We move gliders for clubs and competitions, and we build our own field kit. Today a tow takes a car and three people. I want a radio-controlled tug: a small wheeled machine that one person backs up to the tail, and that then lifts the tail and tows the glider over mown grass. The gliders weigh up to 500 kg with up to 45 kg on the tail, and they need a steady pull of about 250 N for a quarter of an hour. The tail dolly's wheels must hang at least 30 mm clear, and the tug must be able to turn square to the glider either way. With its power off it has to hold a glider on a 1-in-20 slope.

It has to fit the socket on our dollies, which opens downward. The sole is 157 by 287 mm, long side fore and aft, 465 mm above the ground, and the walls flare by 5 degrees. The wall on the tug's side is 34 mm deep, the others 64 mm. The side walls run on 100 mm toward the tug as horns that open to 230 mm. Each end wall has a window of 37 by 21 mm, and the right wall has a tool notch. Alone, the tug should do 15 km/h. A charge should last two hours of mixed work, rain included. It must stop by itself if the radio drops out, and have a stop button you can hit without aiming. If it dies under a glider, we need to set the tail down with hand tools and free the wheels with a spare 12 V battery.

It must fit a bay in our van 750 mm long, 720 wide and 600 high, and two people lift it in, so 50 kg at most. We'll build 50 a year in our own small machine shop, with two fitters and no money for moulds or dies. This is a premium tool: reliability comes before price, but don't waste money.

The designer's answer:

**What the tow really asks**

I plan with a tug of 38 kg. With 45 kg on the head, the ground carries 83 × 9.81 = 814 N. I size the pull at 306 N, a fifth above the brief.

The height of the pull matters more than its size. Taken at the point where the head will hang, 453 mm above the ground and 168 mm behind the drive axle, pull and tail load make 306 × 0.453 + 441 × 0.168 = 213 N m about the drive wheels. I use 220 N m for everything between head and wheels. At peak torque, 565 N, it's 330 N m.

**Why the third wheel must leave the ground**

The obvious layout is two driven wheels and a third wheel that stays down. With a wheelbase of 226 mm it fails. The tail load alone puts 441 × 168 / 226 = 328 N on the third wheel, and the tug's own weight adds 90 N. The drive wheels keep 396 N and would need a grip of 0.77. The height of the pull would shift another 139 / 0.226 = 615 N rearward, so they would lift.

So the third wheel only serves when the tug runs alone and while it lifts or lowers the tail. In a tow it is raised, the head is locked rigidly to the body, and the dolly's socket keeps the tug upright. All 814 N then stand on the drive wheels, and 306 N needs a grip of 0.38.

**One ram for both lifts**

A vertical slide under the head could raise the tail, but its guides would carry the 220 N m and a second drive would have to raise the third wheel. I tilt the whole body instead. It kneels 24 degrees back, with the head's top 421 mm up, which passes 10 mm under the socket's 34 mm wall. Rising to level lifts the head by 88 mm to 508 mm, 43 mm above the socket's resting height.

The head hangs on a 12 mm cross pin, so it stays level while the body turns. At level, a 10 mm solenoid bolt 72 mm from that pin locks it: 220 / 0.072 = 3.1 kN, or 39 MPa in shear. The ram then draws half way in, and this raises the third wheel.

The ram gives 2000 N on a lever of 69 to 86 mm, so at least 138 N m. The tail load comes on with the head pin 215 mm behind the lift pin and asks 95 N m, which leaves 43 N m for the body's own weight. The lead screw holds without power. Reaching level takes 33 mm at 4 mm/s, about 8 seconds.

**Coupling and turning**

The lid has the socket's 5 degree taper and about 1 mm of play a side at the sole. A 5 mm aluminium plate under its 3 mm nylon skin carries the load. Two motor-driven bolts run 25 mm out into the windows. The head turns on a bought slewing ring rated 450 N m, against 330 at peak torque, and stops at 100 degrees each way. A spring plunger holds it straight for backing in.

**Wheels that drive, hold and don't tip**

Geared motors with chains could be lighter, but open chains pick up grass and a dead tug would have to be pushed through its reducers. I use gearless hub motors in 248 mm tyres, 19 N m each for 15 minutes: 2 × 19 / 0.124 = 306 N. At 2610 degrees a second they reach 20 km/h.

The axle is 42CrMo4, hollow for the motor cable. At the arm's face, where its flats begin, 407 N on a lever of 111 mm gives 45 N m and about 41 MPa. The steel yields at about 750 MPa, which leaves room for notches and bumps.

The spring-applied brakes have two stages, 5 and 15 N m. Both together hold 2 × 20 / 0.124 = 322 N. Alone, the tug tips forward at about 0.3 g, and full braking would be 0.86 g. So only the first stage sets at once, at about 0.2 g, and a capacitor store delays the second until the tug has stopped. Under a glider both set together.

**Ruts, and a wheel with no room for a fork**

A rigid axle would be cheaper, but it would pass every rut to the tail and the turret. Each drive wheel sits on a leading arm with 34 mm of travel and a 53 N/mm coil-over. Squeezed by only 12 mm, its spring would let the body sink 11 mm at peak torque, and the dolly would hang about 33 mm up before the tyres squash. So the spring is 110 mm long and squeezed to 90. That gives 20 × 53 × 0.115 = 122 N m an arm against the 111 asked, and at 38 kg the body stays up. At 43 kg an arm asks about 116, which the spring still holds, and winding in the preload collars adds 6 N m a millimetre. Ruts are felt more: at rated pull, an arm only gives once a rut adds about 140 N to its wheel.

Both arms swing on one shaft, which passes through the third wheel. The turret bridge clears that tyre by less than 10 mm when kneeling, so a fork crown can't go over it. The wheel runs on two 80 mm bearings round a knuckle and swivels 20 degrees each way on a kingpin in the shaft. A bolt locks it straight except for forward turns.

**Body, power and leads**

Two 4 mm aluminium flanks, a folded tub and a milled bridge form the body. Each battery is a side box that slides down over four studs onto a blind-mate socket. Two packs of 48 V and 7 Ah hold 672 Wh, or 2.2 hours at a mean of 300 W.

The stop button drops the contactor and sets the brakes. If software alone watched the radio, the tug could drive on when the program hangs. So a relay on the control board opens the button's circuit half a second after the last valid signal, on a timer chip fed straight from the receiver. It stays open until somebody presses the button and pulls it up again, or the tug could drive off by itself when the signal returns. The head's lead runs through the turret's centre. The motor, lift and lamp leads plug in behind the bulkhead, with loops where parts move.

**Fifty a year without moulds**

Plates are laser-cut, with bearing and pin holes finished in jigs. Loaded blocks are milled from 6061 and round parts turned. Covers, fenders and boxes are printed in PA12 and painted, which gives bosses, laps and drains without tooling. Motors, brakes, ram, dampers, slewing ring, bearings and electronics modules are bought.

**Putting it together and keeping it running**

The frame is built round the rear shaft and third wheel. Tub, deck and bridge, with the finished head, go between the flanks, and the body is pinned to the frame. Arms, fenders and wheels follow, then plugs, nose and batteries. Hubs are closed on a press that holds them in line against the magnets. The coil-overs' springs go in with a spring compressor. Four screws open the nose, and one wing screw frees each battery.

**Check against the brief**

- Tail load 45 kg: met, with the ram's 138 N m against 95 for the load and about 90 × 0.226 = 20 for the tug's own weight.
- Pull 250 N for 15 minutes: rated 306 N, less the tug's own rolling drag. The 56 N to spare are 7% of its 814 N, so drag on grass must be measured; motor heat and grip on wet grass to be tested.
- Dolly 30 mm clear: not shown yet. Calculation gives about 43 mm on flat ground, at peak torque too, less what the tyres squash and the joints' play takes. Those two may take 13 mm; to be tested.
- Square turns: missed for one person alone. The turret allows 100 degrees each way, but square on, the tug's 213 N m tries to roll the glider instead of pitching it, so somebody must hold the wings level. The turn itself is to be tested.
- Holding on 1 in 20: met by the brakes, 264 N needed, 322 N available. The tyres need a grip of 0.32, to be tested on wet grass.
- 15 km/h alone: met, 20 km/h.
- Two hours: to be tested. Continuous towing at 306 N and 5 km/h takes 425 W at the wheels and about 200 W of motor loss, so it would last only about one.
- Socket: the head fits it, but backing in leaves only 10 mm under the front wall. A 6 mm bump under the third wheel uses that up; to be tested on rutted ground. If the head catches there, the body must kneel deeper.
- Van bay: met, about 640 mm long, 640 wide and under 530 high.
- 50 kg: met on the 38 kg estimate. Built weight may come nearer 43 kg, which puts 860 N on the drive wheels; to be weighed.
- Rain: to be tested. Nose and box lids shed water but aren't tight, so boards are varnished and packs sealed.
- Radio loss and stop button: both provided, to be tested.
- Dead tug: provided, to be tested. 12 V at the charge socket frees the brakes. A hexagon key drives the ram, and a screw reached through the socket's notch jacks the head lock out. The tail only comes down with the tug in line with the glider, so one that dies in a turn must first be pushed round.
- Fifty a year: no made part needs a mould or die; the two fitters' hours per tug must still be worked out.
- Price: not costed; to be done before release.

The main weak spot is hills. Towing 500 kg up 1 in 20 takes over 500 N, beyond the steady rating, and a grip above 0.6. That's still open: the buyer must say whether such climbs are wanted. If so, the tug needs stronger motors and more grip.

**What I have to do next**

The model that follows doesn't have this change yet, and it holds up the release.

Add a clamp-on wheel under each wing for square turns, so that the glider can't roll and nobody has to hold it. The load on the wings has to be worked out, and fitting the wheels takes time at each tow.

design.py (build123d, millimetres) builds the pieces and their assembly, and ends with product, the parts list, where each made piece names the folder of its shop programs. Its other words: bodies: what moves as one, the first standing still; joins: how the copies of a body hold; joints: a tree, each at 0 in the pose drawn; stops: copies that meet at the end of a range; loops: pins that close a linkage; followers: pushed along until they touch; rolls: how it runs on the floor; springs: their two ends; cables: drawn only; order: each copy with the way it comes from, and how far; show: about six seconds of the product at work; along: threaded on before the wire is fixed; bends: pressed aside as the other moves; carries: the load of its use; yearly: how many are made in a year; spec: the ratings, loads, sizes and flows of such a product; drives: what moves each axis; tools: tool points with their payload; tolerances: datums, sizes and fits that matter, by piece. Part 1 of 4:

FILE: design.py
"""Radio-controlled glider tug: two hub motors on sprung arms, a swivelling third wheel, and a body that kneels and rises to lift the tail on its coupling head."""

import math
from collections import namedtuple

from build123d import *


# ---------------------------------------------------------------- axes
# Chassis sizes are (rearward, upward) from the drive axle. Body sizes are the same, turned back by KNEEL.
TYRE_R = 124
KNEEL = 24
ARM_PIVOT = 216
TRAIL = 10
LIFT_PIVOT = (-26, 72)  # body
TURRET_Y = 111
HEAD_TURN = 31.5
HEAD_PIVOT, HEAD_PITCH = (25, 325), (-4, KNEEL)  # head
ARM_SWING, SWIVEL, TURRET_SWING, LATCH_TRAVEL, LOCK_TRAVEL, STOP_TRAVEL = 9, 20, 100, 25, 10, 3
SIDES = (-1, 1)

# ---------------------------------------------------------------- hub motor, along its axis from the cover's inner flange face
HUB_X = 184
HUB_W, FLANGE_T, RIM_R, BEAD_R = 128, 7, 99, 92
BARREL_R, SPIGOT_R, SPIGOT_L = 89, 88.95, 4
BARREL_END = 120
TYRE_GRIP = 2  # the beads are stretched over their seats
BOLT_R, BOLTS = 84, 6
FACE_BACK, FACE_BOSS, BOSS_R, BOSS_FLATS, BOSS_HEX_L = 110, 96, 28, 50, 10
RIBS, RIB_W, RIB_KNEE, RIB_SWEEP, RIB_PHASE, POCKET_R, POCKET_DEPTH, POCKET_CORNER = 9, 4.5, 50, 24, 0, 79, 14, 2.25
DISH_R, DISH_DEPTH = 45, 10
STATOR_R, STATOR_BORE, STATOR_Z, STATOR_L, TEETH, POLES, AIR_GAP, COIL_END = 70, 42, 26, 40, 27, 30, 0.6, 7
YOKE_R, BAND_L, CARRIER_L, SKIRT_R = 78, 30, 30, 38.5
BRAKE_R, BRAKE_PCR, ROTOR_R, ROTOR_Z = 45, 33, 39, (97, 104)
INNER_BEARING_Z, SEAL_Z, SEAT_PRESS = -14, -23, 0.02
BORE_CLIP, SHAFT_CLIP = (49.5, 1.85, 1.75), (23.9, 1.3, 1.2)  # groove's diameter and width, and ring's thickness, to DIN 472 47 and DIN 471 25
AXLE_R, AXLE_FLATS, AXLE_BORE, KEY_W, KEY_H, KEY_L, KEY_DEPTH = 12.4, 19, 11, 8, 7, 20, 4  # key to DIN 6885 A
CABLE_SLOT = (17, 24, 9)  # middle, length, width
HALL_R, HALL_SPAN, HALL_PLUG, HALL_SCREW, BOARD_T = (46, 75), 76, (52, 0), (53, 30), 1.6

# ---------------------------------------------------------------- arms, fenders and lamps
ARM_X, ARM_W, ARM_H, ARM_TAIL = 112, 48, 28, 256
ARM_NOSE, ARM_PAD, ARM_SOLE = -32, 22, -9
ARM_POCKETS, ARM_POCKET, ARM_POCKET_DEPTH = (135, 178), (32, 36), 22
CAP_T, CAP_L, CAP_SCREWS = 8, 64, (21, 13)
STAY_SCREWS, STAY_Z, STAY_X, STAY_T, STAY_R = (42, 70), 0, 170, 5, 118
FENDER_R, FENDER_OUT, FENDER_WALL, FENDER_CHAMFER, LIP_R, INNER_LIP_R = 143, 319, 3, (10, 28), 116, 98
FENDER_FRONT, FENDER_TAIL, TAIL_FLARE = 186, (163, -5), 50
FENDER_SCREW_R, FENDER_SCREW_ANGLES, LAMP_PLUG, LEAD_EYES = 106, (25, 70, 115, 160), (124.5, 60), [(210, 100), (215, 140), (219, 168)]
SPINE_R, SPINE_END = 132, 110  # the rib that carries the lamp
LAMP_X, LAMP_PIVOT, LAMP_Z, LAMP_DIP, LAMP_REACH = 240, -174, -5, 10, 69
LAMP_TILT, LUG_PLAY, TILT_SLEEVE = (-13.5, 89), 0.3, 7
LAMP_L, LAMP_H, LAMP_DEPTH, LAMP_FINS, LUG_W, LUG_R = 160, 41, 27, 15, 20, 10
CLEVIS_W, CLEVIS_H, CLEVIS_BACK, CLEVIS_FRONT, CLEVIS_WALL, CLEVIS_SLEEVE = 32, 28, 26, 12, 14, 6
CLEVIS_RIM, CLEVIS_RECESS = 3, 0.8
LAMP_BLEND, LAMP_BEZEL = (84, 56, 10), 1.5
FIN_X, FIN_PITCH, FIN_T, FIN_COUNT = 22, 10.5, 2.4, 6

# ---------------------------------------------------------------- frame and coil-overs
FRAME_X, FRAME_T = 70, 6
SHOCK_TOP, SHOCK_L, SHOCK_ANGLE, EYE_W, SLEEVE_W = (192, 137), 150, 44, 22, 24
SPRING_D, SPRING_WIRE, SPRING_Z, SPRING_L, SPRING_FREE, SPRING_COILS = 54, 7.5, 38, 90, 110, 6  # 53 N/mm
FOOT_L, FOOT_W, FOOT_T, FOOT_GAP, FOOT_SCREW = 62, 45, 5, 24.25, 24
SHAFT_R, JOURNAL_R, SHAFT_FLAT, KINGPIN_FLAT, BUSH_FLANGE = 12.5, 8.97, 9.1, 10.9, 2
SHAFT_THREAD, SPACER_D, SPACER_FLATS = 20, 36, 32  # M20 x 1.5
ROD_R, ROD_SEAT, ROD_SEAT_L, ROD_PLAY, ROD_FILLETS = 9, 14, 24, 0.1, (0.5, 1)  # the shock rod's seats run through the plates and on into the spacers
RAM_FOOT, RAM_TOP = (74, 12), (52, 196)  # chassis, body
RAM_STROKE = 38  # 33.3 bring the body level, and the rest carries the level lock to its hole on uneven ground
FORK_PIN, FORK_L, FORK_W, FORK_T, FORK_GAP, FORK_EARS, FORK_SCREW = 19, 70, 20, 6, 20.4, 34, 27
BAR_W, BAR_H, BAR_SCREW = 30, 20, 8

# ---------------------------------------------------------------- third wheel
TAIL_W, TAIL_SEAT_R, TAIL_WELL_R, TAIL_HUB_R, TAIL_WEB = 42, 94, 88, 59, 5
TAIL_BEARING = (80, 100, 10)  # 6816
KNUCKLE_BACK, WINDOW_H, INNER_RETAINER_T, RETAINER_T, RETAINER_PCR = -13, 26, 8, 2, 54.5
KNUCKLE_SCREWS = [(6, 30), (6, -30), (33, 0)]
LOCK_R, LOCK_L, LOCK_BOLT, LOCK_CONE = 15, 38, 10, (2, 3)  # locking solenoids, here and in the head
SWIVEL_LOCK_X, SWIVEL_REACH, LOCK_EARS, EAR_SCREW = 47, 35, (45, 16, 3), 18.5
QUADRANT_Z, QUADRANT_T, QUADRANT_W, QUADRANT_R, QUADRANT_SPAN, QUADRANT_SCREW = -20, 8, 44, 57, 60, 14

# ---------------------------------------------------------------- body
BODY_X, FLANK_T, BODY_FRONT, BODY_BOTTOM, DECK_Z, DECK_T, DECK_REAR = 82, 4, -120, 17, 229, 3, 42
NOSE_X, NOSE_Y, NOSE_KNEES, NOSE_TOP, NOSE_WALL = 78, -144, (37, 200), 224, 2.5
NOSE_SCREWS = [(69, 215), (50, 29)]
GRIP_X, GRIP_Y, GRIP_DEPTH = 54, (-107, -13), 28
PUCK_Y, PUCK_R, PUCK_H, PUCK_GAP = -73, 42, 15, 3.5
BOX_X, BOX_REAR, BOX_Z, BOX_WALL, BOX_BACK, BOX_CHAMFER = 135, -3, (59, 228), 3, 3, 4
BOX_REBATE, GAUGE_SIZE, GAUGE_PLACE, GAUGE_DEPTH = (4, 1.5, 84), (50, 19), (-66, 17), 1.5
LID_X, LID_TOP_X, LID_KNEES, LID_RELIEF_Y = 165, 143, (100, 179), -80
LID_SCREWS = [(y, z) for y in (-113, -10) for z in (68, 219)]
STUD_Y, STUD_Z, STUD_THREAD, STUD_NECK, STUD_HEAD = (-108, -15), (96, 150), 3.5, (5, 3), (9, 2)  # the box slides down onto four studs
BOX_RAILS, CATCH, CATCH_GRIP = [(-117, -101), (-40, -6)], (-60, 219), (32, 7, 7)
BOX_LIP, NOSE_TONGUE, PRINT_PLAY = (1.3, 3), 5, 0.3  # laps that shed rain
BATTERY_X, BATTERY_Z = (89.5, 158.5), (73.5, 213)
DOCK, DOCK_SIZE, DOCK_SPIGOT, DOCK_SCREW, DOCK_PLUG = (-82, 58), (22, 36, 16), 14, 13, (10, 22)  # blind-mate battery socket
TUB_T, TUB_BEND, BULKHEAD_Y, TUB_LIP, TUB_RELIEF = 2, 2, -48, 38, 2
TUB_FLOOR_FLANGE, TUB_REAR_FLANGE, TUB_REAR_Y = (-112, -56), (100, 182), -28
TUB_SCREWS = [(-84, 29), (-64, 29), (-37, 112), (-37, 170)]
DECK_SCREWS, BRIDGE_SCREWS, BRIDGE_DOWELS = [(-90, 194), (-26, 194)], [(26, 216), (72, 216)], [(12, 216), (86, 216)]
DRIVER_SCREWS, DRIVER_SIZE, DRIVER_PLUGS = [(-79, 112), (-79, 172)], (22, 50, 84), (-34, 0)
LAMP_LEAD_HOLE = (8, 198)
MOTOR_SOCKETS, ANTENNA_GLAND, CHARGE_SOCKET = [(-56, 48), (56, 48)], (-24, 210), (36, 186)
SOCKETS = {"left lamp": (-42, 189), "right lamp": (42, 189), "charge": (20, 189), "head": (32, 210), "angle": (12, 210), "lift": (-20, 52), "swivel lock": (20, 52)}
BOARD_SIZE, BOARD_Z, BOARD_HOLES, STANDOFF_L, PLUG_H = (106, 94), 131, (98, 86), 10, 7
FLOOR_UNITS, FLOOR_SCREW_Y = {"fuse": -58, "contactor": -22, "converter": 38}, (-102, -68)
WALL_UNITS, WALL_UNIT_Z, WALL_SCREWS = {"minus bar": -22, "branch fuses": 26}, 74, 34
PLUGS = {"left lamp": (-42, 32), "right lamp": (42, 32), "antenna": (-21, 38), "stop": (-13, 41), "angle": (-2.5, 41), "service": (10, 41), "head": (26.5, 41), "left drive": (-48, 0), "right drive": (48, 0),
         "lift": (-29, -38), "contactor": (-5, -41), "swivel lock": (7, -41), "supply": (27, -40)}  # on the control board

# ---------------------------------------------------------------- turret and head
BRIDGE_Z, BRIDGE_LEDGE, BRIDGE_REAR, BRIDGE_STEPS, BRIDGE_BLOCK = 215, 221, 176, (63, 50), (64, 96, 160)
BRIDGE_RIB_Y, BRIDGE_RIB_Z = 2, (207, 225.5)
RING_R, RING_BORE, RING_Z, RING_STOP_Z, SLEW_Z, SLEW_R = 61, 36, (227, 246), 258, 243, 52
SLEW_OUTER_PCR, SLEW_INNER_PCR, SLEW_SPLIT, SLEW_BORE, STOP_SCREW_R = 45, 26, 35, 18, 59.5
DETENT_R, DETENT_BALL, DETENT_L, DETENT_STROKE, DETENT_SINK = 56.5, 8, 22, 2.5, 6
ANGLE_HEAD_Y, CABLE_HOLE = TURRET_Y + 26, (TURRET_Y - 10, 40)
ANTENNA_Y, ANTENNA_Z, ANTENNA_X, ANTENNA_L = 131, 238, -90, 126
ANTENNA_SCREWS, COAX_X, COAX_HOLE = [(-71, ANTENNA_Y - 6), (-71, ANTENNA_Y + 6)], -72, (-68, 101)
PLINTH_SIZE, PLINTH_Z, PLINTH_FLOOR, PLINTH_SHIFT, PLINTH_CORNER, PLINTH_WALL = (114, 174), (259, 286), 267, 7, 14, 3
CHEEK_X, CHEEK_T, CHEEK_Y, CHEEK_STOPS, CHEEK_SCREWS = 31, 10, (-60, 82), (-15, 90), (-52, -38, 58, 72)
HANGER_T, HANGER_Y, HANGER_FOOT, HANGER_SCREWS = 8, (-90, 113), 292.5, (-80, -20, 50, 104)
PIVOT_FLANGE, HEAD_PLAY = 1.5, 0.6  # the play on each side takes up the rolled plates' scatter
LEVEL_LOCK, LOCK_REACH, LOCK_SCREW = (97, 325), 20, 11
LOCK_BUSH, LOCK_BUSH_HEAD, LOCK_BUSH_BORE, RELEASE_L, RELEASE_TRAVEL = (16, 7.5), (20, 7), (10.6, 9), 16, 10  # diameters and lengths
LEVELLER, ANCHOR_EYE, ANCHOR_THREAD = (23, -38), 8, 4.5
LEVELLER_D, LEVELLER_WIRE, LEVELLER_FREE, LEVELLER_COILS = 9, 0.8, 48, 40  # 0.16 N/mm
JUNCTION, JUNCTION_SIZE, JUNCTION_SCREW, PORT_PITCH, PORT_THREAD, PORT_PLUG = (41, 300), (90, 24, 18), 38, 15, 6, (10, 26)
HEAD_SIZE, HEAD_FOOT, HEAD_CORNER, HEAD_Z, HEAD_WALL, LID_TAPER = (160, 290), (124, 238), 16, (292, 350, 380), 3, 5
HEAD_SCREWS = [(x, y) for x in (-66, -39, 39, 66) for y in (-110, 110)]
PLATE_T, PLATE_INSET, SHELL_SCREWS = 5, 6, (134, 124)
BOLT_W, BOLT_H, BOLT_TIP, BOLT_L, BOLT_CAP, BOLT_CHAMFER = 36, 20, -168, 70, 7, 3
GUIDE_W, GUIDE_Y, GUIDE_H = 58, (-138, -74), 26
GUIDE_SCREWS = [(x, y) for x in (-23.5, 23.5) for y in (-130, -82)]
LATCH_PIN_Y, PUSHER_Y, PUSHER_ROD, PUSHER_SCREWS, SENSOR_SCREW = -107, (-70, -10), 8, [(-12, -62), (12, -18)], 23.5

# ---------------------------------------------------------------- standard parts
PITCH = {3: 0.5, 4: 0.7, 5: 0.8, 6: 1, 8: 1.25, 10: 1.5, 12: 1.75, 20: 1.5}
CLEAR = {3: 3.4, 4: 4.5, 5: 5.5, 6: 6.6, 8: 9, 10: 10.5}
CORE = {3: 2.5, 4: 3.3, 5: 4.2, 6: 5, 8: 6.8, 10: 8.5, 12: 10.2, 20: 18.5}
CAP_HEAD = {3: 5.5, 4: 7, 5: 8.5, 6: 10, 8: 13, 10: 16}
BUTTON_HEAD = {3: 5.7, 4: 7.6, 5: 9.5, 6: 10.5, 8: 14}
INSERT_D, INSERT_L = 5, 8
CLINCH_HOLE, STANDOFF_D, PIN_PRESS, BUSH_PRESS = 5.4, 4.2, 0.02, 0.04

X, Y, Z = (1, 0, 0), (0, 1, 0), (0, 0, 1)
NX, NY, NZ = (-1, 0, 0), (0, -1, 0), (0, 0, -1)
UP = (Align.CENTER, Align.CENTER, Align.MIN)
DOWN = (Align.CENTER, Align.CENTER, Align.MAX)


def polar(r, angle):
    return r * math.cos(math.radians(angle)), r * math.sin(math.radians(angle))


def circle_of(r, count, start=0):
    return [polar(r, start + k * 360 / count) for k in range(count)]


def corners(size, y=0):
    return [(a * size[0] / 2, y + b * size[1] / 2) for a in SIDES for b in SIDES]


def turn(point, angle, about=(0, 0)):
    c, s = polar(1, angle)
    a, b = point[0] - about[0], point[1] - about[1]
    return about[0] + a * c - b * s, about[1] + a * s + b * c


def corner_angle(a, b, across):
    """Between two sides of a triangle."""
    return math.degrees(math.acos((a * a + b * b - across * across) / (2 * a * b)))


# Sizes that follow from the above.
INNER_X = BODY_X - FLANK_T
ARM_IN, ARM_OUT, ARM_TOP = ARM_X - ARM_W / 2, ARM_X + ARM_W / 2, ARM_H / 2
PIVOT = turn(LIFT_PIVOT, -KNEEL)
SHOCK_FOOT = tuple(a - b for a, b in zip(SHOCK_TOP, polar(SHOCK_L, SHOCK_ANGLE)))
SHOCK_STROKE = SHOCK_L - math.dist(SHOCK_TOP, turn(SHOCK_FOOT, -ARM_SWING, (ARM_PIVOT, 0)))
RAM_HEAD = turn(RAM_TOP, -KNEEL)
RAM_L = math.dist(RAM_HEAD, RAM_FOOT)
RAM_LEVERS = math.dist(PIVOT, RAM_HEAD), math.dist(PIVOT, RAM_FOOT)
LIFT_SWING = corner_angle(*RAM_LEVERS, RAM_L + RAM_STROKE) - corner_angle(*RAM_LEVERS, RAM_L)
RAM_ANGLE = math.degrees(math.atan2(RAM_HEAD[1] - RAM_FOOT[1], RAM_HEAD[0] - RAM_FOOT[0]))
BAR_Z = RAM_FOOT[1] - FORK_PIN - BAR_H / 2
PLATE_Z = HEAD_Z[2] - HEAD_WALL - PLATE_T
JOURNAL_END = ARM_OUT + BUSH_FLANGE + 0.3
EYE_IN, EYE_OUT = ARM_X - SLEEVE_W / 2, ARM_X + SLEEVE_W / 2
CLIP_X = BODY_X + 0.3
CHEEK_OUT = CHEEK_X + CHEEK_T
HANGER_X = CHEEK_OUT + PIVOT_FLANGE + HEAD_PLAY
HANGER_OUT = HANGER_X + HANGER_T
HEAD_CLIP_X = HANGER_OUT + 0.45
LEVELLER_Z = PLINTH_FLOOR + ANCHOR_EYE
LEVELLER_L = PLATE_Z - ANCHOR_EYE - LEVELLER_Z
LEAD_R = FENDER_R - FENDER_WALL - 2.7


# ---------------------------------------------------------------- sketches and holes
def outline(points, plane=Plane.XY):
    """A sketch through points (a, b), or (a, b, radius) for a round corner."""
    with BuildSketch() as sketch:
        Polygon(*[p[:2] for p in points], align=None)
        for p in points:
            if len(p) > 2:
                fillet(sketch.vertices().sort_by_distance((p[0], p[1], 0))[0], p[2])
    face = sketch.face()
    return plane * (face if face.normal_at().Z > 0 else -face)


def belt(circles, plane=Plane.XY):
    """A sketch that runs anticlockwise round circles (a, b, radius); a negative radius is a hollow."""
    runs = []
    for p, q in zip(circles, circles[1:] + circles[:1]):
        way = math.degrees(math.atan2(q[1] - p[1], q[0] - p[0]) - math.asin((q[2] - p[2]) / math.dist(p[:2], q[:2])))
        runs.append([Vector(c[:2]) + Vector(polar(c[2], way - 90)) for c in (p, q)])
    with BuildSketch() as sketch:
        with BuildLine():
            for (a, b), (c, _) in zip(runs, runs[1:] + runs[:1]):
                Line(a, b)
                if (c - b).length > 1e-6:
                    TangentArc(b, c, tangent=b - a)
        make_face()
    return plane * sketch.face()


def rounded(size, corner, y=0, z=0):
    with BuildSketch() as sketch:
        RectangleRounded(*size, corner)
    return Pos(0, y, z) * sketch.face()


def less(size, by):
    return size[0] - 2 * by, size[1] - 2 * by


def section(points):
    """Half the section of a round piece, as (radius, z)."""
    return outline(points, Plane.XZ)


def block(xs, ys, zs, mode=Mode.ADD):
    with Locations((min(xs), min(ys), min(zs))):
        Box(abs(xs[1] - xs[0]), abs(ys[1] - ys[0]), abs(zs[1] - zs[0]), align=Align.MIN, mode=mode)


def round_bar(d, at, way, length, mode=Mode.ADD):
    with Locations(Plane(at, z_dir=way)):
        Cylinder(d / 2, length, align=UP, mode=mode)


# A hole starts "at" a face and runs "way". tap: d is the thread. blind: it ends in a drill point. sink: countersink's diameter.
Drilled = namedtuple("Drilled", "at way d depth tap blind sink ream", defaults=(False, False, 0, False))


def drill_depth(hole):
    return hole.depth + (2 * PITCH[hole.d] if hole.tap else 1 if hole.ream else 0) * hole.blind


def drill(holes):
    cutters = []
    for hole in holes:
        r, deep = hole.d / 2, drill_depth(hole)
        core = CORE[hole.d] / 2 if hole.tap else r
        points = [(0, 0), *([(hole.sink / 2, 0), (r, hole.sink / 2 - r)] if hole.sink else [(r, 0)])]
        points += [(r, hole.depth), (core, hole.depth), (core, deep)] if hole.tap and hole.blind else [(r, deep)]
        points.append((0, deep + 0.6 * core * hole.blind))
        cutters.append(Plane(hole.at, z_dir=hole.way) * Solid.revolve(Face(Wire.make_polygon([(a, 0, b) for a, b in points])), 360, Axis.Z))
    add(cutters, mode=Mode.SUBTRACT)


def sunk(at, way, d, depth):
    """Clearance hole for an ISO 10642 screw."""
    return Drilled(at, way, CLEAR[d], depth, sink=round(2.24 * d + 0.05, 1))


def thread(at, way, d, length, male=False, pitch=None):
    return {"male": male, "d": d, "pitch": pitch or PITCH[d], "from": list(at), "to": list(Vector(at) + Vector(way) * length)}


def threads(holes):
    return [thread(h.at, h.way, h.d, h.depth) for h in holes if h.tap]


def tube(bore, outside, length, z=0):
    with BuildPart() as part:
        with Locations((0, 0, z)):
            Cylinder(outside / 2, length, align=UP)
            Cylinder(bore / 2, length, align=UP, mode=Mode.SUBTRACT)
    return part.part


def turned(points, holes=()):
    with BuildPart() as part:
        revolve(section(points), Axis.Z)
        if holes:
            drill(holes)
    return part.part


def plate(sketch, thickness, holes=()):
    with BuildPart() as part:
        extrude(sketch, thickness, dir=Z)
        if holes:
            drill(holes)
    return part.part


# ---------------------------------------------------------------- hub motor
# Seat for a 6203; the boss round it has a hexagon for the brake's rotor.
FACE_SEAT_R = (40 - SEAT_PRESS) / 2
FACE_SECTION = [(0, FACE_BOSS + 13.5), (16, FACE_BOSS + 13.5), (16, FACE_BOSS + 12), (FACE_SEAT_R, FACE_BOSS + 12), (FACE_SEAT_R, FACE_BOSS + 0.5), (20.5, FACE_BOSS), (BOSS_R - 1, FACE_BOSS), (BOSS_R, FACE_BOSS + 1), (BOSS_R, FACE_BACK),
                (SPIGOT_R - 1, FACE_BACK), (SPIGOT_R, FACE_BACK + 1), (SPIGOT_R, BARREL_END), (RIM_R - 1, BARREL_END), (RIM_R, BARREL_END + 1), (RIM_R, HUB_W - 0.5), (RIM_R - 0.5, HUB_W), (0, HUB_W)]
FACE_HOLES = [Drilled((*p, FACE_BACK), Z, 5, 11.5, tap=True, blind=True) for p in circle_of(BOLT_R, BOLTS)]


def hexagon(flats, z=0):
    return outline(circle_of(flats / math.sqrt(3), 6), Plane.XY.offset(z))


def rib_pocket(inside=0):
    """The pocket between two swept ribs, or its part beyond a radius."""
    with BuildSketch() as sketch:
        with BuildLine():
            pitch = 360 / RIBS
            Polyline(polar(POCKET_R + 20, pitch / 2 + RIB_SWEEP + 8), polar(POCKET_R + RIB_W, RIB_SWEEP + 2), polar(RIB_KNEE, 0), (0, 0), polar(RIB_KNEE, pitch), polar(POCKET_R + RIB_W, pitch + RIB_SWEEP + 2), close=True)
        make_face()
        offset(amount=-RIB_W / 2, kind=Kind.INTERSECTION)
        Circle(POCKET_R, mode=Mode.INTERSECT)
        if inside:
            Circle(inside, mode=Mode.SUBTRACT)
        fillet(sketch.vertices(), POCKET_CORNER)
    return sketch.face()


def make_wheel_face():
    with BuildPart() as part:
        revolve(section(FACE_SECTION), Axis.Z)
        for inside, depth in ((0, DISH_DEPTH), (DISH_R, POCKET_DEPTH)):
            with BuildSketch(Plane.XY.offset(HUB_W)):
                with PolarLocations(0, RIBS, RIB_PHASE):
                    add(rib_pocket(inside))
            extrude(amount=-depth, mode=Mode.SUBTRACT)
        with BuildSketch(Plane.XY.offset(FACE_BOSS)):
            Circle(BOSS_R + 5)
            add(hexagon(BOSS_FLATS), mode=Mode.SUBTRACT)
        extrude(amount=BOSS_HEX_L, mode=Mode.SUBTRACT)
        drill(FACE_HOLES)
    return part.part


MAGNET_Z = (STATOR_Z - COIL_END + 2, STATOR_Z + STATOR_L + 1)  # the magnets end 2 short of the Hall board
BAND = (MAGNET_Z[1] - BAND_L, MAGNET_Z[1], MAGNET_Z[1] + 3)  # magnet ring's seat and shoulder
BARREL_SECTION = [(BARREL_R + 0.5, FLANGE_T), (BEAD_R - 0.5, FLANGE_T), (BEAD_R, FLANGE_T + 0.5), (BEAD_R, BARREL_END - 0.5), (BEAD_R - 0.5, BARREL_END), (BARREL_R + 0.5, BARREL_END), (BARREL_R, BARREL_END - 0.5),
                  (BARREL_R, BAND[2]), (YOKE_R - 2, BAND[2]), (YOKE_R - 2, BAND[1]), (YOKE_R, BAND[1]), (YOKE_R, BAND[0] + 0.5), (YOKE_R + 0.5, BAND[0]), (BARREL_R, BAND[0]), (BARREL_R, FLANGE_T + 0.5)]
BARREL_HOLES = [Drilled((*p, BAND[0]), Z, CLEAR[5], BAND[2] - BAND[0]) for p in circle_of(BOLT_R, BOLTS)]


def make_hub_barrel():
    return turned(BARREL_SECTION, BARREL_HOLES)


# Seats for a 6005 and a 25 x 40 x 7 shaft seal. Shoulders and circlips hold both of the bearing's rings both ways.
COVER_SEAT_R, COLLAR_Z = (47 - SEAT_PRESS) / 2, INNER_BEARING_Z + 12
COVER_SECTION = [(20.5, SEAL_Z), (28, SEAL_Z), (29, SEAL_Z + 1), (29, 0), (RIM_R - 0.5, 0), (RIM_R, 0.5), (RIM_R, FLANGE_T - 1), (RIM_R - 1, FLANGE_T), (SPIGOT_R, FLANGE_T), (SPIGOT_R, FLANGE_T + SPIGOT_L - 1), (SPIGOT_R - 1, FLANGE_T + SPIGOT_L),
                 (YOKE_R, FLANGE_T + SPIGOT_L), (YOKE_R, 4), (24, 4), (COVER_SEAT_R, 3.5), (COVER_SEAT_R, INNER_BEARING_Z), (20, INNER_BEARING_Z), (20, SEAL_Z + 0.5)]
COVER_HOLES = [Drilled((*p, 0), Z, CLEAR[5], FLANGE_T + SPIGOT_L) for p in circle_of(BOLT_R, BOLTS)]


def make_hub_cover():
    with BuildPart() as part:
        revolve(section(COVER_SECTION), Axis.Z)
        round_bar(BORE_CLIP[0], (0, 0, COLLAR_Z), Z, BORE_CLIP[1], Mode.SUBTRACT)
        drill(COVER_HOLES)
    return part.part


AXLE_START, AXLE_SHOULDER, AXLE_END = ARM_IN - HUB_X, ARM_OUT - HUB_X, FACE_BOSS + 11.5
CARRIER_Z = (STATOR_Z + STATOR_L - CARRIER_L, STATOR_Z + STATOR_L)
KEY_Z = sum(CARRIER_Z) / 2
AXLE_SECTION = [(0, AXLE_START), (AXLE_R - 1, AXLE_START), (AXLE_R, AXLE_START + 1), (AXLE_R, SEAL_Z - 4), (12.505, SEAL_Z - 2), (12.505, COLLAR_Z), (15, COLLAR_Z), (15, CARRIER_Z[0]), (12.53, CARRIER_Z[0]),
                (12.53, CARRIER_Z[1] - 1), (11, CARRIER_Z[1] + 2), (11, FACE_BOSS - 1), (8.495, FACE_BOSS - 1), (8.495, AXLE_END - 1), (7.5, AXLE_END), (0, AXLE_END)]
AXLE_HOLES = [Drilled((0, 0, AXLE_START), Z, AXLE_BORE, CABLE_SLOT[0] + 4 - AXLE_START, blind=True)]


def make_wheel_axle():
    with BuildPart() as part:
        revolve(section(AXLE_SECTION), Axis.Z)
        add(tube(SHAFT_CLIP[0], 30, SHAFT_CLIP[1], INNER_BEARING_Z - SHAFT_CLIP[1]), mode=Mode.SUBTRACT)
        drill(AXLE_HOLES)
        for s in SIDES:
            block((-15, 15), (s * AXLE_FLATS / 2, s * 15), (AXLE_START, AXLE_SHOULDER), Mode.SUBTRACT)
        for z, length, width, floor in ((KEY_Z, KEY_L + 0.2, KEY_W - 0.02, 12.5 - KEY_DEPTH), (*CABLE_SLOT, 0)):
            with BuildSketch(Plane((0, floor, z), x_dir=Z, z_dir=Y)):
                SlotOverall(length, width)
            extrude(amount=20, mode=Mode.SUBTRACT)
    return part.part


CARRIER_R, KEYWAY_R = STATOR_BORE - 0.03, 15.8
CARRIER_SECTION = [(13, CARRIER_Z[0]), (SKIRT_R, CARRIER_Z[0]), (SKIRT_R, STATOR_Z - 2), (STATOR_BORE + 2, STATOR_Z - 2), (STATOR_BORE + 2, STATOR_Z), (CARRIER_R, STATOR_Z), (CARRIER_R, CARRIER_Z[1] - 0.5), (CARRIER_R - 0.5, CARRIER_Z[1]),
                   (12.5, CARRIER_Z[1]), (12.5, CARRIER_Z[0] + 0.5)]
CARRIER_HOLES = [*[Drilled((*p, CARRIER_Z[0]), Z, 18, CARRIER_Z[1] - CARRIER_Z[0]) for p in circle_of(29, 6)],
                 *[Drilled((*p, CARRIER_Z[0]), Z, CLEAR[4], CARRIER_Z[1] - CARRIER_Z[0]) for p in circle_of(BRAKE_PCR, 3, 30)]]


def make_stator_carrier():
    with BuildPart() as part:
        revolve(section(CARRIER_SECTION), Axis.Z)
        block((-KEY_W / 2 - 0.02, KEY_W / 2 + 0.02), (0, KEYWAY_R), CARRIER_Z, Mode.SUBTRACT)
        drill(CARRIER_HOLES)
    return part.part


def make_key():
    with BuildPart() as part:
        with BuildSketch(Plane((0, 12.5 - KEY_DEPTH, KEY_Z), x_dir=Z, z_dir=Y)):
            SlotOverall(KEY_L, KEY_W)
        extrude(amount=KEY_H)
    return part.part


def make_stator():
    with BuildPart() as part:
        with BuildSketch(Plane.XY.offset(STATOR_Z)):
            Circle(STATOR_R)
            Circle(STATOR_BORE, mode=Mode.SUBTRACT)
            with PolarLocations(0, TEETH):
                add(outline([(48, -2.6), (67, -4.8), (67, -1), (71, -1), (71, 1), (67, 1), (67, 4.8), (48, 2.6)]), mode=Mode.SUBTRACT)
        extrude(amount=STATOR_L)
    return part.part


HALL_PLACES = [polar(HALL_SCREW[0], s * HALL_SCREW[1]) for s in SIDES]
WINDING_HOLES = [Drilled((*turn(p, 90), STATOR_Z - COIL_END), Z, 3, 5, tap=True, blind=True) for p in HALL_PLACES]


def make_winding():
    with BuildPart() as part:
        with BuildSketch(Plane.YZ.offset(49.5)):
            with Locations((0, STATOR_Z + STATOR_L / 2)):
                RectangleRounded(10.8, STATOR_L + 2 * COIL_END - 1, 4)
                Rectangle(6.4, STATOR_L, mode=Mode.SUBTRACT)
        coil = extrude(amount=16, mode=Mode.PRIVATE)
        with PolarLocations(0, TEETH, 180 / TEETH):
            add(coil)
        add(tube(96, 116, 2, STATOR_Z - COIL_END))  # phase ring
        for hole in WINDING_HOLES:  # its bosses set the Hall board to the teeth
            round_bar(7, hole.at, Z, COIL_END)
        drill(WINDING_HOLES)
    return part.part


def make_magnet_ring():
    with BuildPart() as part:
        with BuildSketch(Plane.XY.offset(MAGNET_Z[0])):
            Circle(YOKE_R - 0.03)
            Circle(STATOR_R + AIR_GAP, mode=Mode.SUBTRACT)
            with PolarLocations(STATOR_R + AIR_GAP, POLES):
                Rectangle(6, 1.2, mode=Mode.SUBTRACT)
        extrude(amount=MAGNET_Z[1] - MAGNET_Z[0])
    return part.part


def hall_outline():
    ends = (-HALL_SPAN / 2, 0, HALL_SPAN / 2)
    with BuildSketch() as sketch:
        with BuildLine():
            arcs = [ThreePointArc(*[polar(r, a) for a in ends]) for r in HALL_R]
            Line(arcs[0] @ 0, arcs[1] @ 0)
            Line(arcs[0] @ 1, arcs[1] @ 1)
        make_face()
    return sketch.face()


def make_hall_board():
    return plate(hall_outline(), BOARD_T, [Drilled((*p, 0), Z, 3.2, BOARD_T) for p in HALL_PLACES])


BRAKE_HOLES = [Drilled((*p, CARRIER_Z[1]), Z, 4, 12, tap=True, blind=True) for p in circle_of(BRAKE_PCR, 3, 30)]


def make_brake():
    """Coils, springs and plates in one housing, which sets its own air gaps."""
    r, (z0, z1) = BOSS_R + 1.5, ROTOR_Z
    return turned([(14, CARRIER_Z[1]), (BRAKE_R, CARRIER_Z[1]), (BRAKE_R, z1 + 4), (r, z1 + 4), (r, z1 + 0.15), (ROTOR_R + 1, z1 + 0.15), (ROTOR_R + 1, z0 - 0.15), (r, z0 - 0.15), (r, FACE_BOSS - 3), (14, FACE_BOSS - 3)], BRAKE_HOLES)


def make_brake_rotor():
    """It floats along the wheel's hexagon."""
    with BuildPart() as part:
        with BuildSketch(Plane.XY.offset(ROTOR_Z[0])):
            Circle(ROTOR_R)
            add(hexagon(BOSS_FLATS + 0.2), mode=Mode.SUBTRACT)
        extrude(amount=ROTOR_Z[1] - ROTOR_Z[0])
    return part.part


def make_tyre():
    mid = (FLANGE_T + BARREL_END) / 2
    half = [(BEAD_R - TYRE_GRIP, FLANGE_T), (RIM_R + 0.3, FLANGE_T), (RIM_R + 1, 5, 1), (TYRE_R, 5, 15)]
    with BuildPart() as part:
        revolve(section(half + [(p[0], 2 * mid - p[1], *p[2:]) for p in half[::-1]]), Axis.Z)
        revolve(section([(BEAD_R + 4, 14, 4), (TYRE_R - 7, 14, 8), (TYRE_R - 7, 2 * mid - 14, 8), (BEAD_R + 4, 2 * mid - 14, 4)]), Axis.Z, mode=Mode.SUBTRACT)  # air chamber
    return part.part


# ---------------------------------------------------------------- arms, fenders and lamps
ARM_SIDE = [(ARM_NOSE, ARM_SOLE), (36, ARM_SOLE, 12), (46, -ARM_TOP, 12), (ARM_TAIL - 6, -ARM_TOP), (ARM_TAIL, 6 - ARM_TOP), (ARM_TAIL, ARM_TOP - 6), (ARM_TAIL - 6, ARM_TOP),
            (44, ARM_TOP, 12), (28, ARM_PAD, 12), (ARM_NOSE + 8, ARM_PAD), (ARM_NOSE, ARM_PAD - 8)]
CAP_PLACES = [(a * CAP_SCREWS[1], b * CAP_SCREWS[0]) for a in SIDES for b in SIDES]
ARM_HOLES = [*[Drilled((*p, ARM_SOLE), Z, 8, 18.5, tap=True, blind=True) for p in CAP_PLACES],
             *[Drilled((0, SHOCK_FOOT[0] + s * FOOT_SCREW, ARM_TOP), NZ, 6, 13, tap=True, blind=True) for s in SIDES],
             *[Drilled((s * ARM_W / 2, y, STAY_Z), (-s, 0, 0), 6, 18, tap=True, blind=True) for s in SIDES for y in STAY_SCREWS]]
ARM_BORE = Drilled((ARM_W / 2, ARM_PIVOT, 0), NX, 22, ARM_W, sink=22.8, ream=True)  # for two 18 x 22 flanged bushes


def arm_pockets():
    return [rounded(ARM_POCKET, 8, y, -ARM_TOP) for y in ARM_POCKETS]


def make_arm():
    with BuildPart() as part:
        extrude(outline(ARM_SIDE, Plane.YZ), ARM_W / 2, both=True)
        extrude(arm_pockets(), ARM_POCKET_DEPTH, mode=Mode.SUBTRACT)
        block((-ARM_W, ARM_W), (-AXLE_R - 0.05, AXLE_R + 0.05), (ARM_SOLE, AXLE_FLATS / 2), Mode.SUBTRACT)
        drill([ARM_BORE, *ARM_HOLES])
    return part.part


def make_axle_cap():
    with BuildPart() as part:
        with BuildSketch():
            RectangleRounded(ARM_W, CAP_L, 4)
            with Locations(*CAP_PLACES):
                Circle(CLEAR[8] / 2, mode=Mode.SUBTRACT)
        extrude(amount=CAP_T)
    return part.part


FOOT_EYE = SHOCK_FOOT[1] - ARM_TOP
FOOT_SIDE = [(-FOOT_L / 2, 0), (FOOT_L / 2, 0), (FOOT_L / 2, FOOT_T), (12, FOOT_T, 6.5), (12, FOOT_EYE + 11, 11), (-12, FOOT_EYE + 11, 11), (-12, FOOT_T, 6.5), (-FOOT_L / 2, FOOT_T)]
FOOT_HOLES = [*[Drilled((0, s * FOOT_SCREW, FOOT_T), NZ, CLEAR[6], FOOT_T) for s in SIDES],
              Drilled((FOOT_W / 2, 0, FOOT_EYE), NX, 10.2, (FOOT_W - SLEEVE_W) / 2), Drilled((-FOOT_W / 2, 0, FOOT_EYE), X, 10, (FOOT_W - SLEEVE_W) / 2, tap=True)]


def make_shock_foot():
    with BuildPart() as part:
        extrude(outline(FOOT_SIDE, Plane.YZ), FOOT_W / 2, both=True)
        block((-FOOT_GAP / 2, FOOT_GAP / 2), (-FOOT_L, FOOT_L), (FOOT_T, 40), Mode.SUBTRACT)
        drill(FOOT_HOLES)
    return part.part


BLOCK_Y = (STAY_SCREWS[0] - 10, STAY_SCREWS[1] + 10)
BLOCK_W, BLOCK_H = STAY_X - ARM_OUT, 25
BLOCK_HOLES = [Drilled((BLOCK_W / 2, y, 0), NX, CLEAR[6], BLOCK_W) for y in STAY_SCREWS]


def make_stay_block():
    with BuildPart() as part:
        block((-BLOCK_W / 2, BLOCK_W / 2), BLOCK_Y, (-BLOCK_H / 2, BLOCK_H / 2))
        drill(BLOCK_HOLES)
    return part.part


STAY_HOLES = [Drilled((*polar(FENDER_SCREW_R, a - KNEEL), STAY_T), NZ, 4, STAY_T, tap=True) for a in FENDER_SCREW_ANGLES]


def make_fender_stay():
    """The inner wall of the fender, open below for the hub's boss."""
    with BuildPart() as part:
        with BuildSketch() as sketch:
            Circle(STAY_R)
            add(outline([turn(p, -KNEEL) for p in ((-130, -10), (130, -10), (130, 130), (-130, 130))]), mode=Mode.INTERSECT)
            with Locations((0, -40)):
                SlotCenterToCenter(80, 66, rotation=90, mode=Mode.SUBTRACT)
            fillet([v for v in sketch.vertices() if math.hypot(v.X, v.Y) > 100], 5)
            with Locations(*[(y, STAY_Z) for y in STAY_SCREWS]):
                Circle(CLEAR[6] / 2, mode=Mode.SUBTRACT)
        extrude(amount=STAY_T)
        drill(STAY_HOLES)
    return part.part


def fender_side(r):
    """All that lies within r of the axle, and within the flare of the tail."""
    with BuildSketch() as sketch:
        with BuildLine():
            arc = ThreePointArc(polar(r, FENDER_FRONT + 4), polar(r, 90), polar(r, TAIL_FLARE))
            tail = TangentArc(arc @ 1, (FENDER_TAIL[0] + r - FENDER_R, FENDER_TAIL[1] - 3), tangent=arc % 1)
            Polyline(tail @ 1, (0, -40), arc @ 0)
        make_face()
    return Plane.YZ * sketch.face()


def fender_shape(inset):
    """The fender's outside, or with an inset the room in it."""
    x, r = STAY_X + STAY_T + inset, FENDER_R - inset
    with BuildPart() as part:
        extrude(Pos(x, 0, 0) * fender_side(r), FENDER_OUT - inset - x, dir=X)
        wall = part.faces().sort_by(Axis.X)[0]
        chamfer(wall.edges().filter_by(GeomType.CIRCLE), *[size * (1 - 0.03 * inset) for size in FENDER_CHAMFER], reference=wall)
    return part.part


def make_fender_right():
    inner, pad = STAY_X + STAY_T, LAMP_PIVOT + CLEVIS_BACK
    with BuildPart() as part:
        add(fender_shape(0))
        loft([Plane((LAMP_X, pad + back, LAMP_Z), x_dir=X, z_dir=NY) * rounded(size, corner) for size, corner, back in (((CLEVIS_W + 2, CLEVIS_H + 2), 1, 0), (LAMP_BLEND[:2], 14, LAMP_BLEND[2]))])
        add(fender_shape(FENDER_WALL), mode=Mode.SUBTRACT)
        with BuildSketch(Plane.YZ.offset(LAMP_X)):
            Circle(FENDER_R - 1)
            Circle(SPINE_R, mode=Mode.SUBTRACT)
            add(outline([(0, 0), polar(200, SPINE_END), (-200, 100), (-200, -60)]), mode=Mode.INTERSECT)
        extrude(amount=CLEVIS_W / 2, both=True)
        extrude(outline([polar(160, FENDER_FRONT), (0, 0), (60, FENDER_TAIL[1]), (200, FENDER_TAIL[1]), (200, -80), (-160, -80)], Plane.YZ), FENDER_OUT, dir=X, mode=Mode.SUBTRACT)
        round_bar(2 * INNER_LIP_R, (0, 0, 0), X, FENDER_OUT, Mode.SUBTRACT)
        extrude(Pos(LAMP_X, 0, 0) * fender_side(LIP_R), FENDER_OUT, dir=X, mode=Mode.SUBTRACT)
        block((LAMP_X - CLEVIS_W / 2, LAMP_X + CLEVIS_W / 2), (pad, -SPINE_R), (LAMP_Z - CLEVIS_H / 2, LAMP_Z + CLEVIS_H / 2))
        for x, angle in LEAD_EYES:
            eye = Plane((x, *polar(LEAD_R, angle)), z_dir=(0, *polar(1, angle + 90)))
            add(eye * tube(5, 8, 4, -2))
        drill([Drilled((LAMP_X, pad, LAMP_Z), Y, 11.3, CLEVIS_SLEEVE), Drilled((LAMP_X, pad + CLEVIS_SLEEVE, LAMP_Z), Y, 17, 12), Drilled((inner, *polar(*LAMP_PLUG)), X, 8.3, FENDER_WALL),
               *[Drilled((inner, *polar(FENDER_SCREW_R, a)), X, CLEAR[4], FENDER_WALL) for a in FENDER_SCREW_ANGLES]])
    return part.part


def mirrored(shape):
    with BuildPart() as part:
        add(mirror(shape, Plane.YZ, mode=Mode.PRIVATE))
    return part.part


def make_fender_left():
    return mirrored(make_fender_right())


CLEVIS_SIDE = [(CLEVIS_BACK, -CLEVIS_H / 2), (CLEVIS_BACK, CLEVIS_H / 2), (-CLEVIS_FRONT, CLEVIS_H / 2, 3), (-CLEVIS_FRONT, -CLEVIS_H / 2, 10)]
CLEVIS_POCKET = [(-LUG_W / 2, -CLEVIS_FRONT - 8), (LUG_W / 2 + LUG_PLAY, -CLEVIS_FRONT - 8), (LUG_W / 2 + LUG_PLAY, CLEVIS_BACK - CLEVIS_WALL + 2, 3.5), (-LUG_W / 2, CLEVIS_BACK - CLEVIS_WALL + 2, 3.5)]
CLEVIS_PANEL = [(y - math.copysign(CLEVIS_RIM, y), z - math.copysign(CLEVIS_RIM, z), r) for (y, z, *_), r in zip(CLEVIS_SIDE, (3.5, 3.5, 3.5, 7))]
EAR_X = CLEVIS_W / 2 - CLEVIS_RECESS
# The tilt nut pushes a sleeve through one ear, and so clamps the lamp's lug to the other.
CLEVIS_HOLES = [Drilled((0, CLEVIS_BACK, 0), NY, 8, CLEVIS_WALL - 2, tap=True), *[Drilled((s * EAR_X, 0, 0), (-s, 0, 0), d, EAR_X - LUG_W / 2) for s, d in zip(SIDES, (CLEAR[6], 10.2))]]


def make_lamp_clevis():
    with BuildPart() as part:
        extrude(outline(CLEVIS_SIDE, Plane.YZ), CLEVIS_W / 2, both=True)
        extrude(outline(CLEVIS_POCKET, Plane.XY.offset(LUG_R + 0.5)), -CLEVIS_H, mode=Mode.SUBTRACT)
        for s in SIDES:
            extrude(outline(CLEVIS_PANEL, Plane.YZ.offset(s * EAR_X)), s * CLEVIS_RECESS, mode=Mode.SUBTRACT)
        drill(CLEVIS_HOLES)
    return part.part


LENS_SIZE, LAMP_CELLS = (148, 29), 6


def make_lamp():
    """About its tilt bolt; it shines toward -y."""
    back, root = LAMP_DEPTH - LAMP_REACH, (FIN_PITCH - FIN_T) / 2
    with BuildPart() as part:
        with BuildSketch(Plane.XZ.offset(LAMP_REACH)):
            RectangleRounded(LAMP_L, LAMP_H, 5)
        extrude(amount=-LAMP_DEPTH)
        chamfer(part.faces().sort_by(Axis.Y)[0].edges(), LAMP_BEZEL)
        fin = outline([(back, -LAMP_H / 2), (back + LAMP_FINS, -LAMP_H / 2 + 1, 3), (back + LAMP_FINS, LAMP_H / 2 - 1, 6), (back, LAMP_H / 2)], Plane.YZ)
        for x in [s * (FIN_X + FIN_PITCH * k) for s in SIDES for k in range(FIN_COUNT)]:
            extrude(Pos(x, 0, 0) * fin, FIN_T / 2, both=True)
        with BuildSketch():  # round roots between the fins
            with Locations(*[(s * (FIN_X + FIN_PITCH * (k + 0.5)), back + root) for s in SIDES for k in range(FIN_COUNT - 1)]):
                Rectangle(FIN_PITCH - 1, root, align=(Align.CENTER, Align.MAX))
                Circle(root - 0.2, mode=Mode.SUBTRACT)
        extrude(amount=LAMP_H / 2 - 1, both=True)
        extrude(outline([(back, -LAMP_H / 2), (-17, -LUG_R), (-17, LUG_R), (back + 10, LAMP_H / 2), (back, LAMP_H / 2)], Plane.YZ), 16, both=True)
        extrude(belt([(0, 0, LUG_R), (-20, -3, LUG_R - 1)], Plane.YZ), LUG_W / 2, both=True)
        with BuildSketch(Plane.XZ.offset(LAMP_REACH)):
            RectangleRounded(*LENS_SIZE, 4)
        extrude(amount=-14, mode=Mode.SUBTRACT)
        drill([Drilled((LUG_W / 2, 0, 0), NX, CLEAR[6], LUG_W)])
    return part.part


def make_lamp_reflector():
    with BuildPart() as part:
        with BuildSketch(Plane.XZ.offset(LAMP_REACH - 2.5)) as mouth:
            RectangleRounded(*LENS_SIZE, 4)
        extrude(amount=-11.5)
        with Locations(Plane.XZ.offset(LAMP_REACH - 2.5)):
            with GridLocations(LENS_SIZE[0] / LAMP_CELLS - 0.4, 0, LAMP_CELLS, 1):
                Cone(4, 11.8, 9, align=DOWN, mode=Mode.SUBTRACT)
    return part.part


def make_lamp_plug():
    return turned([(0, -7), (4, -7), (4, 0), (5.5, 0), (5.5, 8), (4, 12), (0, 12)])


def make_lamp_lens():
    with BuildPart() as part:
        with BuildSketch(Plane.XZ.offset(LAMP_REACH - 0.5)):
            RectangleRounded(*LENS_SIZE, 4)
        extrude(amount=-2)
    return part.part


# ---------------------------------------------------------------- frame
FRAME_HOLES = [Drilled((*PIVOT, FRAME_T), NZ, 15, FRAME_T, sink=15.8, ream=True),
               *[Drilled((*SHOCK_TOP, z), way, ROD_SEAT, FRAME_T, sink=ROD_SEAT + 2 * ROD_FILLETS[0]) for z, way in ((FRAME_T, NZ), (0, Z))]]
BAR_ENDS = [(RAM_FOOT[0] + s * BAR_SCREW, BAR_Z) for s in SIDES]

def make_frame_plate():
    with BuildPart() as part:
        with BuildSketch():
            add(belt([(*PIVOT, 16), (*BAR_ENDS[0], 12), (ARM_PIVOT, 0, 23), (ARM_PIVOT - 6, 48, -22), (*SHOCK_TOP, 14)]))
            add(belt([(52, 62, 10), (RAM_FOOT[0] + 4, RAM_FOOT[1] + 3, 11), (168, 10, 10), (160, 100, 10)]), mode=Mode.SUBTRACT)
            with Locations(*BAR_ENDS):
                Circle(CLEAR[6] / 2, mode=Mode.SUBTRACT)
            with Locations((ARM_PIVOT, 0)):
                add(shaft_hole(), mode=Mode.SUBTRACT)
        extrude(amount=FRAME_T)
        drill(FRAME_HOLES)
    return part.part


def shaft_hole():
    """A D-shaped hole keeps the kingpin upright."""
    with BuildSketch() as sketch:
        Circle(SHAFT_THREAD / 2 + 0.1)
        with Locations((0, SHAFT_FLAT + 0.1)):
            Rectangle(30, 10, align=(Align.CENTER, Align.MIN), mode=Mode.SUBTRACT)
    return sketch.face()


BAR_HOLES = [*[Drilled((s * FRAME_X, a * BAR_SCREW, 0), (-s, 0, 0), 6, 16, tap=True, blind=True) for s in SIDES for a in SIDES],
             *[Drilled((s * FORK_SCREW, 0, BAR_H / 2), NZ, 5, 12, tap=True, blind=True) for s in SIDES]]


def make_cross_bar():
    with BuildPart() as part:
        Box(2 * FRAME_X, BAR_W, BAR_H)
        drill(BAR_HOLES)
    return part.part


def both_ends(half):
    return [(0, -half[-1][1]), *[(r, -z, *corner) for r, z, *corner in half[::-1]], *half, (0, half[-1][1])]


SHAFT_STEP, SPACER_END, SHAFT_END, KINGPIN_L = FRAME_X + FRAME_T, ARM_IN - BUSH_FLANGE - 0.1, JOURNAL_END + 18, 60
THREAD_SPAN = (SHAFT_STEP - 2.5, SPACER_END - 0.4)
SHAFT_HALF = [(SHAFT_R, FRAME_X - 0.3), (SHAFT_R - 0.3, FRAME_X), (SHAFT_THREAD / 2, FRAME_X), (SHAFT_THREAD / 2, THREAD_SPAN[1] - 1), (JOURNAL_R, THREAD_SPAN[1]), (JOURNAL_R, JOURNAL_END - 0.5), (JOURNAL_R - 0.5, JOURNAL_END),
              (4.7, JOURNAL_END), (4.7, JOURNAL_END + 4), (6, JOURNAL_END + 4), (6, SHAFT_END - 1.2), (4.8, SHAFT_END)]
SHAFT_HOLES = [Drilled((0, KINGPIN_FLAT, 0), NY, 12, 2 * KINGPIN_FLAT, sink=12.8, ream=True)]  # for two 8 x 12 flanged bushes
SWIVEL_GUIDE = Drilled((0, KINGPIN_FLAT, SWIVEL_LOCK_X), NY, LOCK_BOLT + 0.2, KINGPIN_FLAT + SHAFT_R, sink=LOCK_BOLT + 1)  # it takes the swivel bolt's load off the solenoid
EAR_HOLES = [Drilled((0, KINGPIN_FLAT, SWIVEL_LOCK_X + s * EAR_SCREW), NY, 3, 8, tap=True, blind=True) for s in SIDES]
SHAFT_LANDS = {-1: (-10, 10), 1: (-10, FRAME_X)}  # below for the kingpin's bush, above for the solenoid too


def make_rear_shaft():
    with BuildPart() as part:
        revolve(section(both_ends(SHAFT_HALF)), Axis.Z)
        for s in SIDES:
            block((-15, 15), (SHAFT_FLAT, 15), (s * FRAME_X, s * SHAFT_END), Mode.SUBTRACT)
            block((-15, 15), (s * KINGPIN_FLAT, s * 15), SHAFT_LANDS[s], Mode.SUBTRACT)
        drill([*SHAFT_HOLES, SWIVEL_GUIDE, *EAR_HOLES])
    return part.part


ROD_END, ROD_STEP, ROD_SEAT_R = EYE_OUT + 12, FRAME_X + ROD_SEAT_L, (ROD_SEAT - ROD_PLAY) / 2
ROD_HALF = [(ROD_R, FRAME_X), (ROD_SEAT_R, FRAME_X, ROD_FILLETS[0]), (ROD_SEAT_R, ROD_STEP - 0.5), (ROD_SEAT_R - 0.5, ROD_STEP), (5, ROD_STEP, ROD_FILLETS[1]), (5, ROD_END - 1), (4, ROD_END)]


def make_shock_rod():
    return turned(both_ends(ROD_HALF))


def pin_half(clip):
    """Half a 12 mm pin, with its groove for DIN 6799 10."""
    return [(5.98, clip), (5, clip), (5, clip + 1.3), (5.98, clip + 1.3), (5.98, clip + 3), (5.5, clip + 3.5)]


def make_pivot_pin():
    return turned(both_ends(pin_half(CLIP_X)))


def spacer_section(bore, outside, length):
    r, o = bore / 2, outside / 2
    return [(r, 0), (o - 0.5, 0), (o, 0.5), (o, length - 0.5), (o - 0.5, length), (r, length)]


ARM_SPACER = spacer_section(SHAFT_THREAD, SPACER_D, SPACER_END - SHAFT_STEP)
SPACER_HOLES = [Drilled((0, 0, SPACER_END - SHAFT_STEP), NZ, SHAFT_THREAD, SPACER_END - SHAFT_STEP, tap=True)]
SHOCK_SPACER = spacer_section(10.2, 30, EYE_IN - SHAFT_STEP)
SHOCK_SPACER_BORE = Drilled((0, 0, 0), Z, ROD_SEAT + 0.2, ROD_STEP + 1 - SHAFT_STEP, blind=True)  # clears the rod's seat


def make_arm_spacer():
    """A nut, which clamps the frame plate to the shaft's shoulder."""
    with BuildPart() as part:
        revolve(section(ARM_SPACER), Axis.Z)
        for s in SIDES:
            block((s * SPACER_FLATS / 2, s * SPACER_D), (-SPACER_D, SPACER_D), (0, SPACER_END - SHAFT_STEP), Mode.SUBTRACT)
    return part.part


def make_shock_spacer():
    return turned(SHOCK_SPACER, [SHOCK_SPACER_BORE])


NUT_FLATS, NUT_FLAT_L = 26, 8  # for a spanner
BULLET_NUT = [(0, 0), (13.5, 0), (14, 0.5), (14, 22, 60), (9, 44, 8.5), (0, 44)]
DOME_NUT = [(0, 0), (14, 0), (14.5, 0.5), (14.5, 5), (13.5, 6), (13.5, 9), (12.5, 10), (12.5, 24, 12), (0, 24)]
BULLET_HOLES, DOME_HOLES = [Drilled((0, 0, 0), Z, 12, 21, tap=True, blind=True)], [Drilled((0, 0, 0), Z, 10, 14.5, tap=True, blind=True)]


def nut(points, holes):
    with BuildPart() as part:
        revolve(section(points), Axis.Z)
        for s in SIDES:
            block((s * NUT_FLATS / 2, s * 20), (-20, 20), (0, NUT_FLAT_L), Mode.SUBTRACT)
        drill(holes)
    return part.part


def make_bullet_nut():
    return nut(BULLET_NUT, BULLET_HOLES)


def make_dome_nut():
    return nut(DOME_NUT, DOME_HOLES)


# Coil-over: z runs from the lower eye to the upper one.
PISTON_Z, BUMP_D, BUMP_L = 80, 26, 12


def make_damper():
    seat = SPRING_Z + SPRING_L
    with BuildPart() as part:
        revolve(section([(5.1, PISTON_Z - 8), (15, PISTON_Z - 8), (15, seat - 8), (16, seat - 8), (16, seat + 6), (10, seat + 6), (10, SHOCK_L - 10), (0, SHOCK_L - 10), (0, PISTON_Z + 8 + SHOCK_STROKE),
                         (11.1, PISTON_Z + 8 + SHOCK_STROKE), (11.1, PISTON_Z), (5.1, PISTON_Z)]), Axis.Z)
        round_bar(32, (-EYE_W / 2, 0, SHOCK_L), X, EYE_W)
        round_bar(14.1, (-EYE_W / 2, 0, SHOCK_L), X, EYE_W, Mode.SUBTRACT)
    return part.part


def make_damper_rod():
    with BuildPart() as part:
        revolve(section([(0, 8), (7, 8), (7, SPRING_Z - 14), (16, SPRING_Z - 8), (16, SPRING_Z + 8), (5, SPRING_Z + 8), (5, PISTON_Z), (11, PISTON_Z), (11, PISTON_Z + 8), (0, PISTON_Z + 8)]), Axis.Z)
        round_bar(22, (-EYE_W / 2, 0, 0), X, EYE_W)
        round_bar(14.1, (-EYE_W / 2, 0, 0), X, EYE_W, Mode.SUBTRACT)
    return part.part


def make_bump_rubber():
    """It meets the damper in the last quarter of the stroke."""
    z = SPRING_Z + 8
    return turned([(5, z), (BUMP_D / 2, z), (BUMP_D / 2, z + BUMP_L / 2), (BUMP_D / 2 - 4, z + BUMP_L), (5, z + BUMP_L)])


def make_spring_seat():
    spigot = SPRING_D / 2 - SPRING_WIRE - 0.3
    return turned([(16, -4), (SPRING_D / 2 - 1, -3), (SPRING_D / 2 - 1, 0), (spigot, 0), (spigot, 4), (16, 4)])


def make_coil_spring():
    return tube(SPRING_D - 2 * SPRING_WIRE, SPRING_D, SPRING_L)


FORK_SIDE = [(-FORK_W / 2, 0), (FORK_W / 2, 0), (FORK_W / 2, FORK_PIN + 9, 8), (-FORK_W / 2, FORK_PIN + 9, 8)]
FORK_HOLES = [*[Drilled((s * FORK_SCREW, 0, FORK_T), NZ, CLEAR[5], FORK_T) for s in SIDES], Drilled((FORK_EARS / 2, 0, FORK_PIN), NX, 8.1, FORK_EARS)]


def make_actuator_clevis():
    with BuildPart() as part:
        extrude(outline(FORK_SIDE, Plane.YZ), FORK_L / 2, both=True)
        for xs in ((-FORK_L, -FORK_EARS / 2), (-FORK_GAP / 2, FORK_GAP / 2), (FORK_EARS / 2, FORK_L)):
            block(xs, (-FORK_W, FORK_W), (FORK_T, 40), Mode.SUBTRACT)
        drill(FORK_HOLES)
    return part.part


# Lift actuator: z runs from the rod's eye to the case's, the motor lies toward -y.
RAM_NUT, RAM_MOTOR = RAM_L - 55, (-38, RAM_L - 112)
RAM_LEAD = (-20, RAM_MOTOR[0], RAM_L - 27)  # the lead leaves the gearbox's side, near the eye, and hangs in a wide loop


def make_actuator():
    with BuildPart() as part:
        extrude(belt([(0, 0, 18), (0, RAM_MOTOR[0], 20)], Plane.XY.offset(RAM_L - 14)), -26)
        round_bar(29, (0, 0, 18), Z, RAM_L - 40)
        round_bar(36, (0, *RAM_MOTOR), Z, 75)
        extrude(Pos(0, *RAM_MOTOR) * hexagon(5), 8, mode=Mode.SUBTRACT)  # hand drive
        extrude(belt([(0, RAM_L, 10), (0, RAM_L - 14, 10)], Plane.YZ), 10, both=True)
        round_bar(8.1, (-10, 0, RAM_L), X, 20, Mode.SUBTRACT)
        round_bar(20.1, (0, 0, 0), Z, RAM_NUT, Mode.SUBTRACT)
        round_bar(25.1, (0, 0, RAM_NUT - RAM_STROKE), Z, RAM_STROKE + 10, Mode.SUBTRACT)
    return part.part
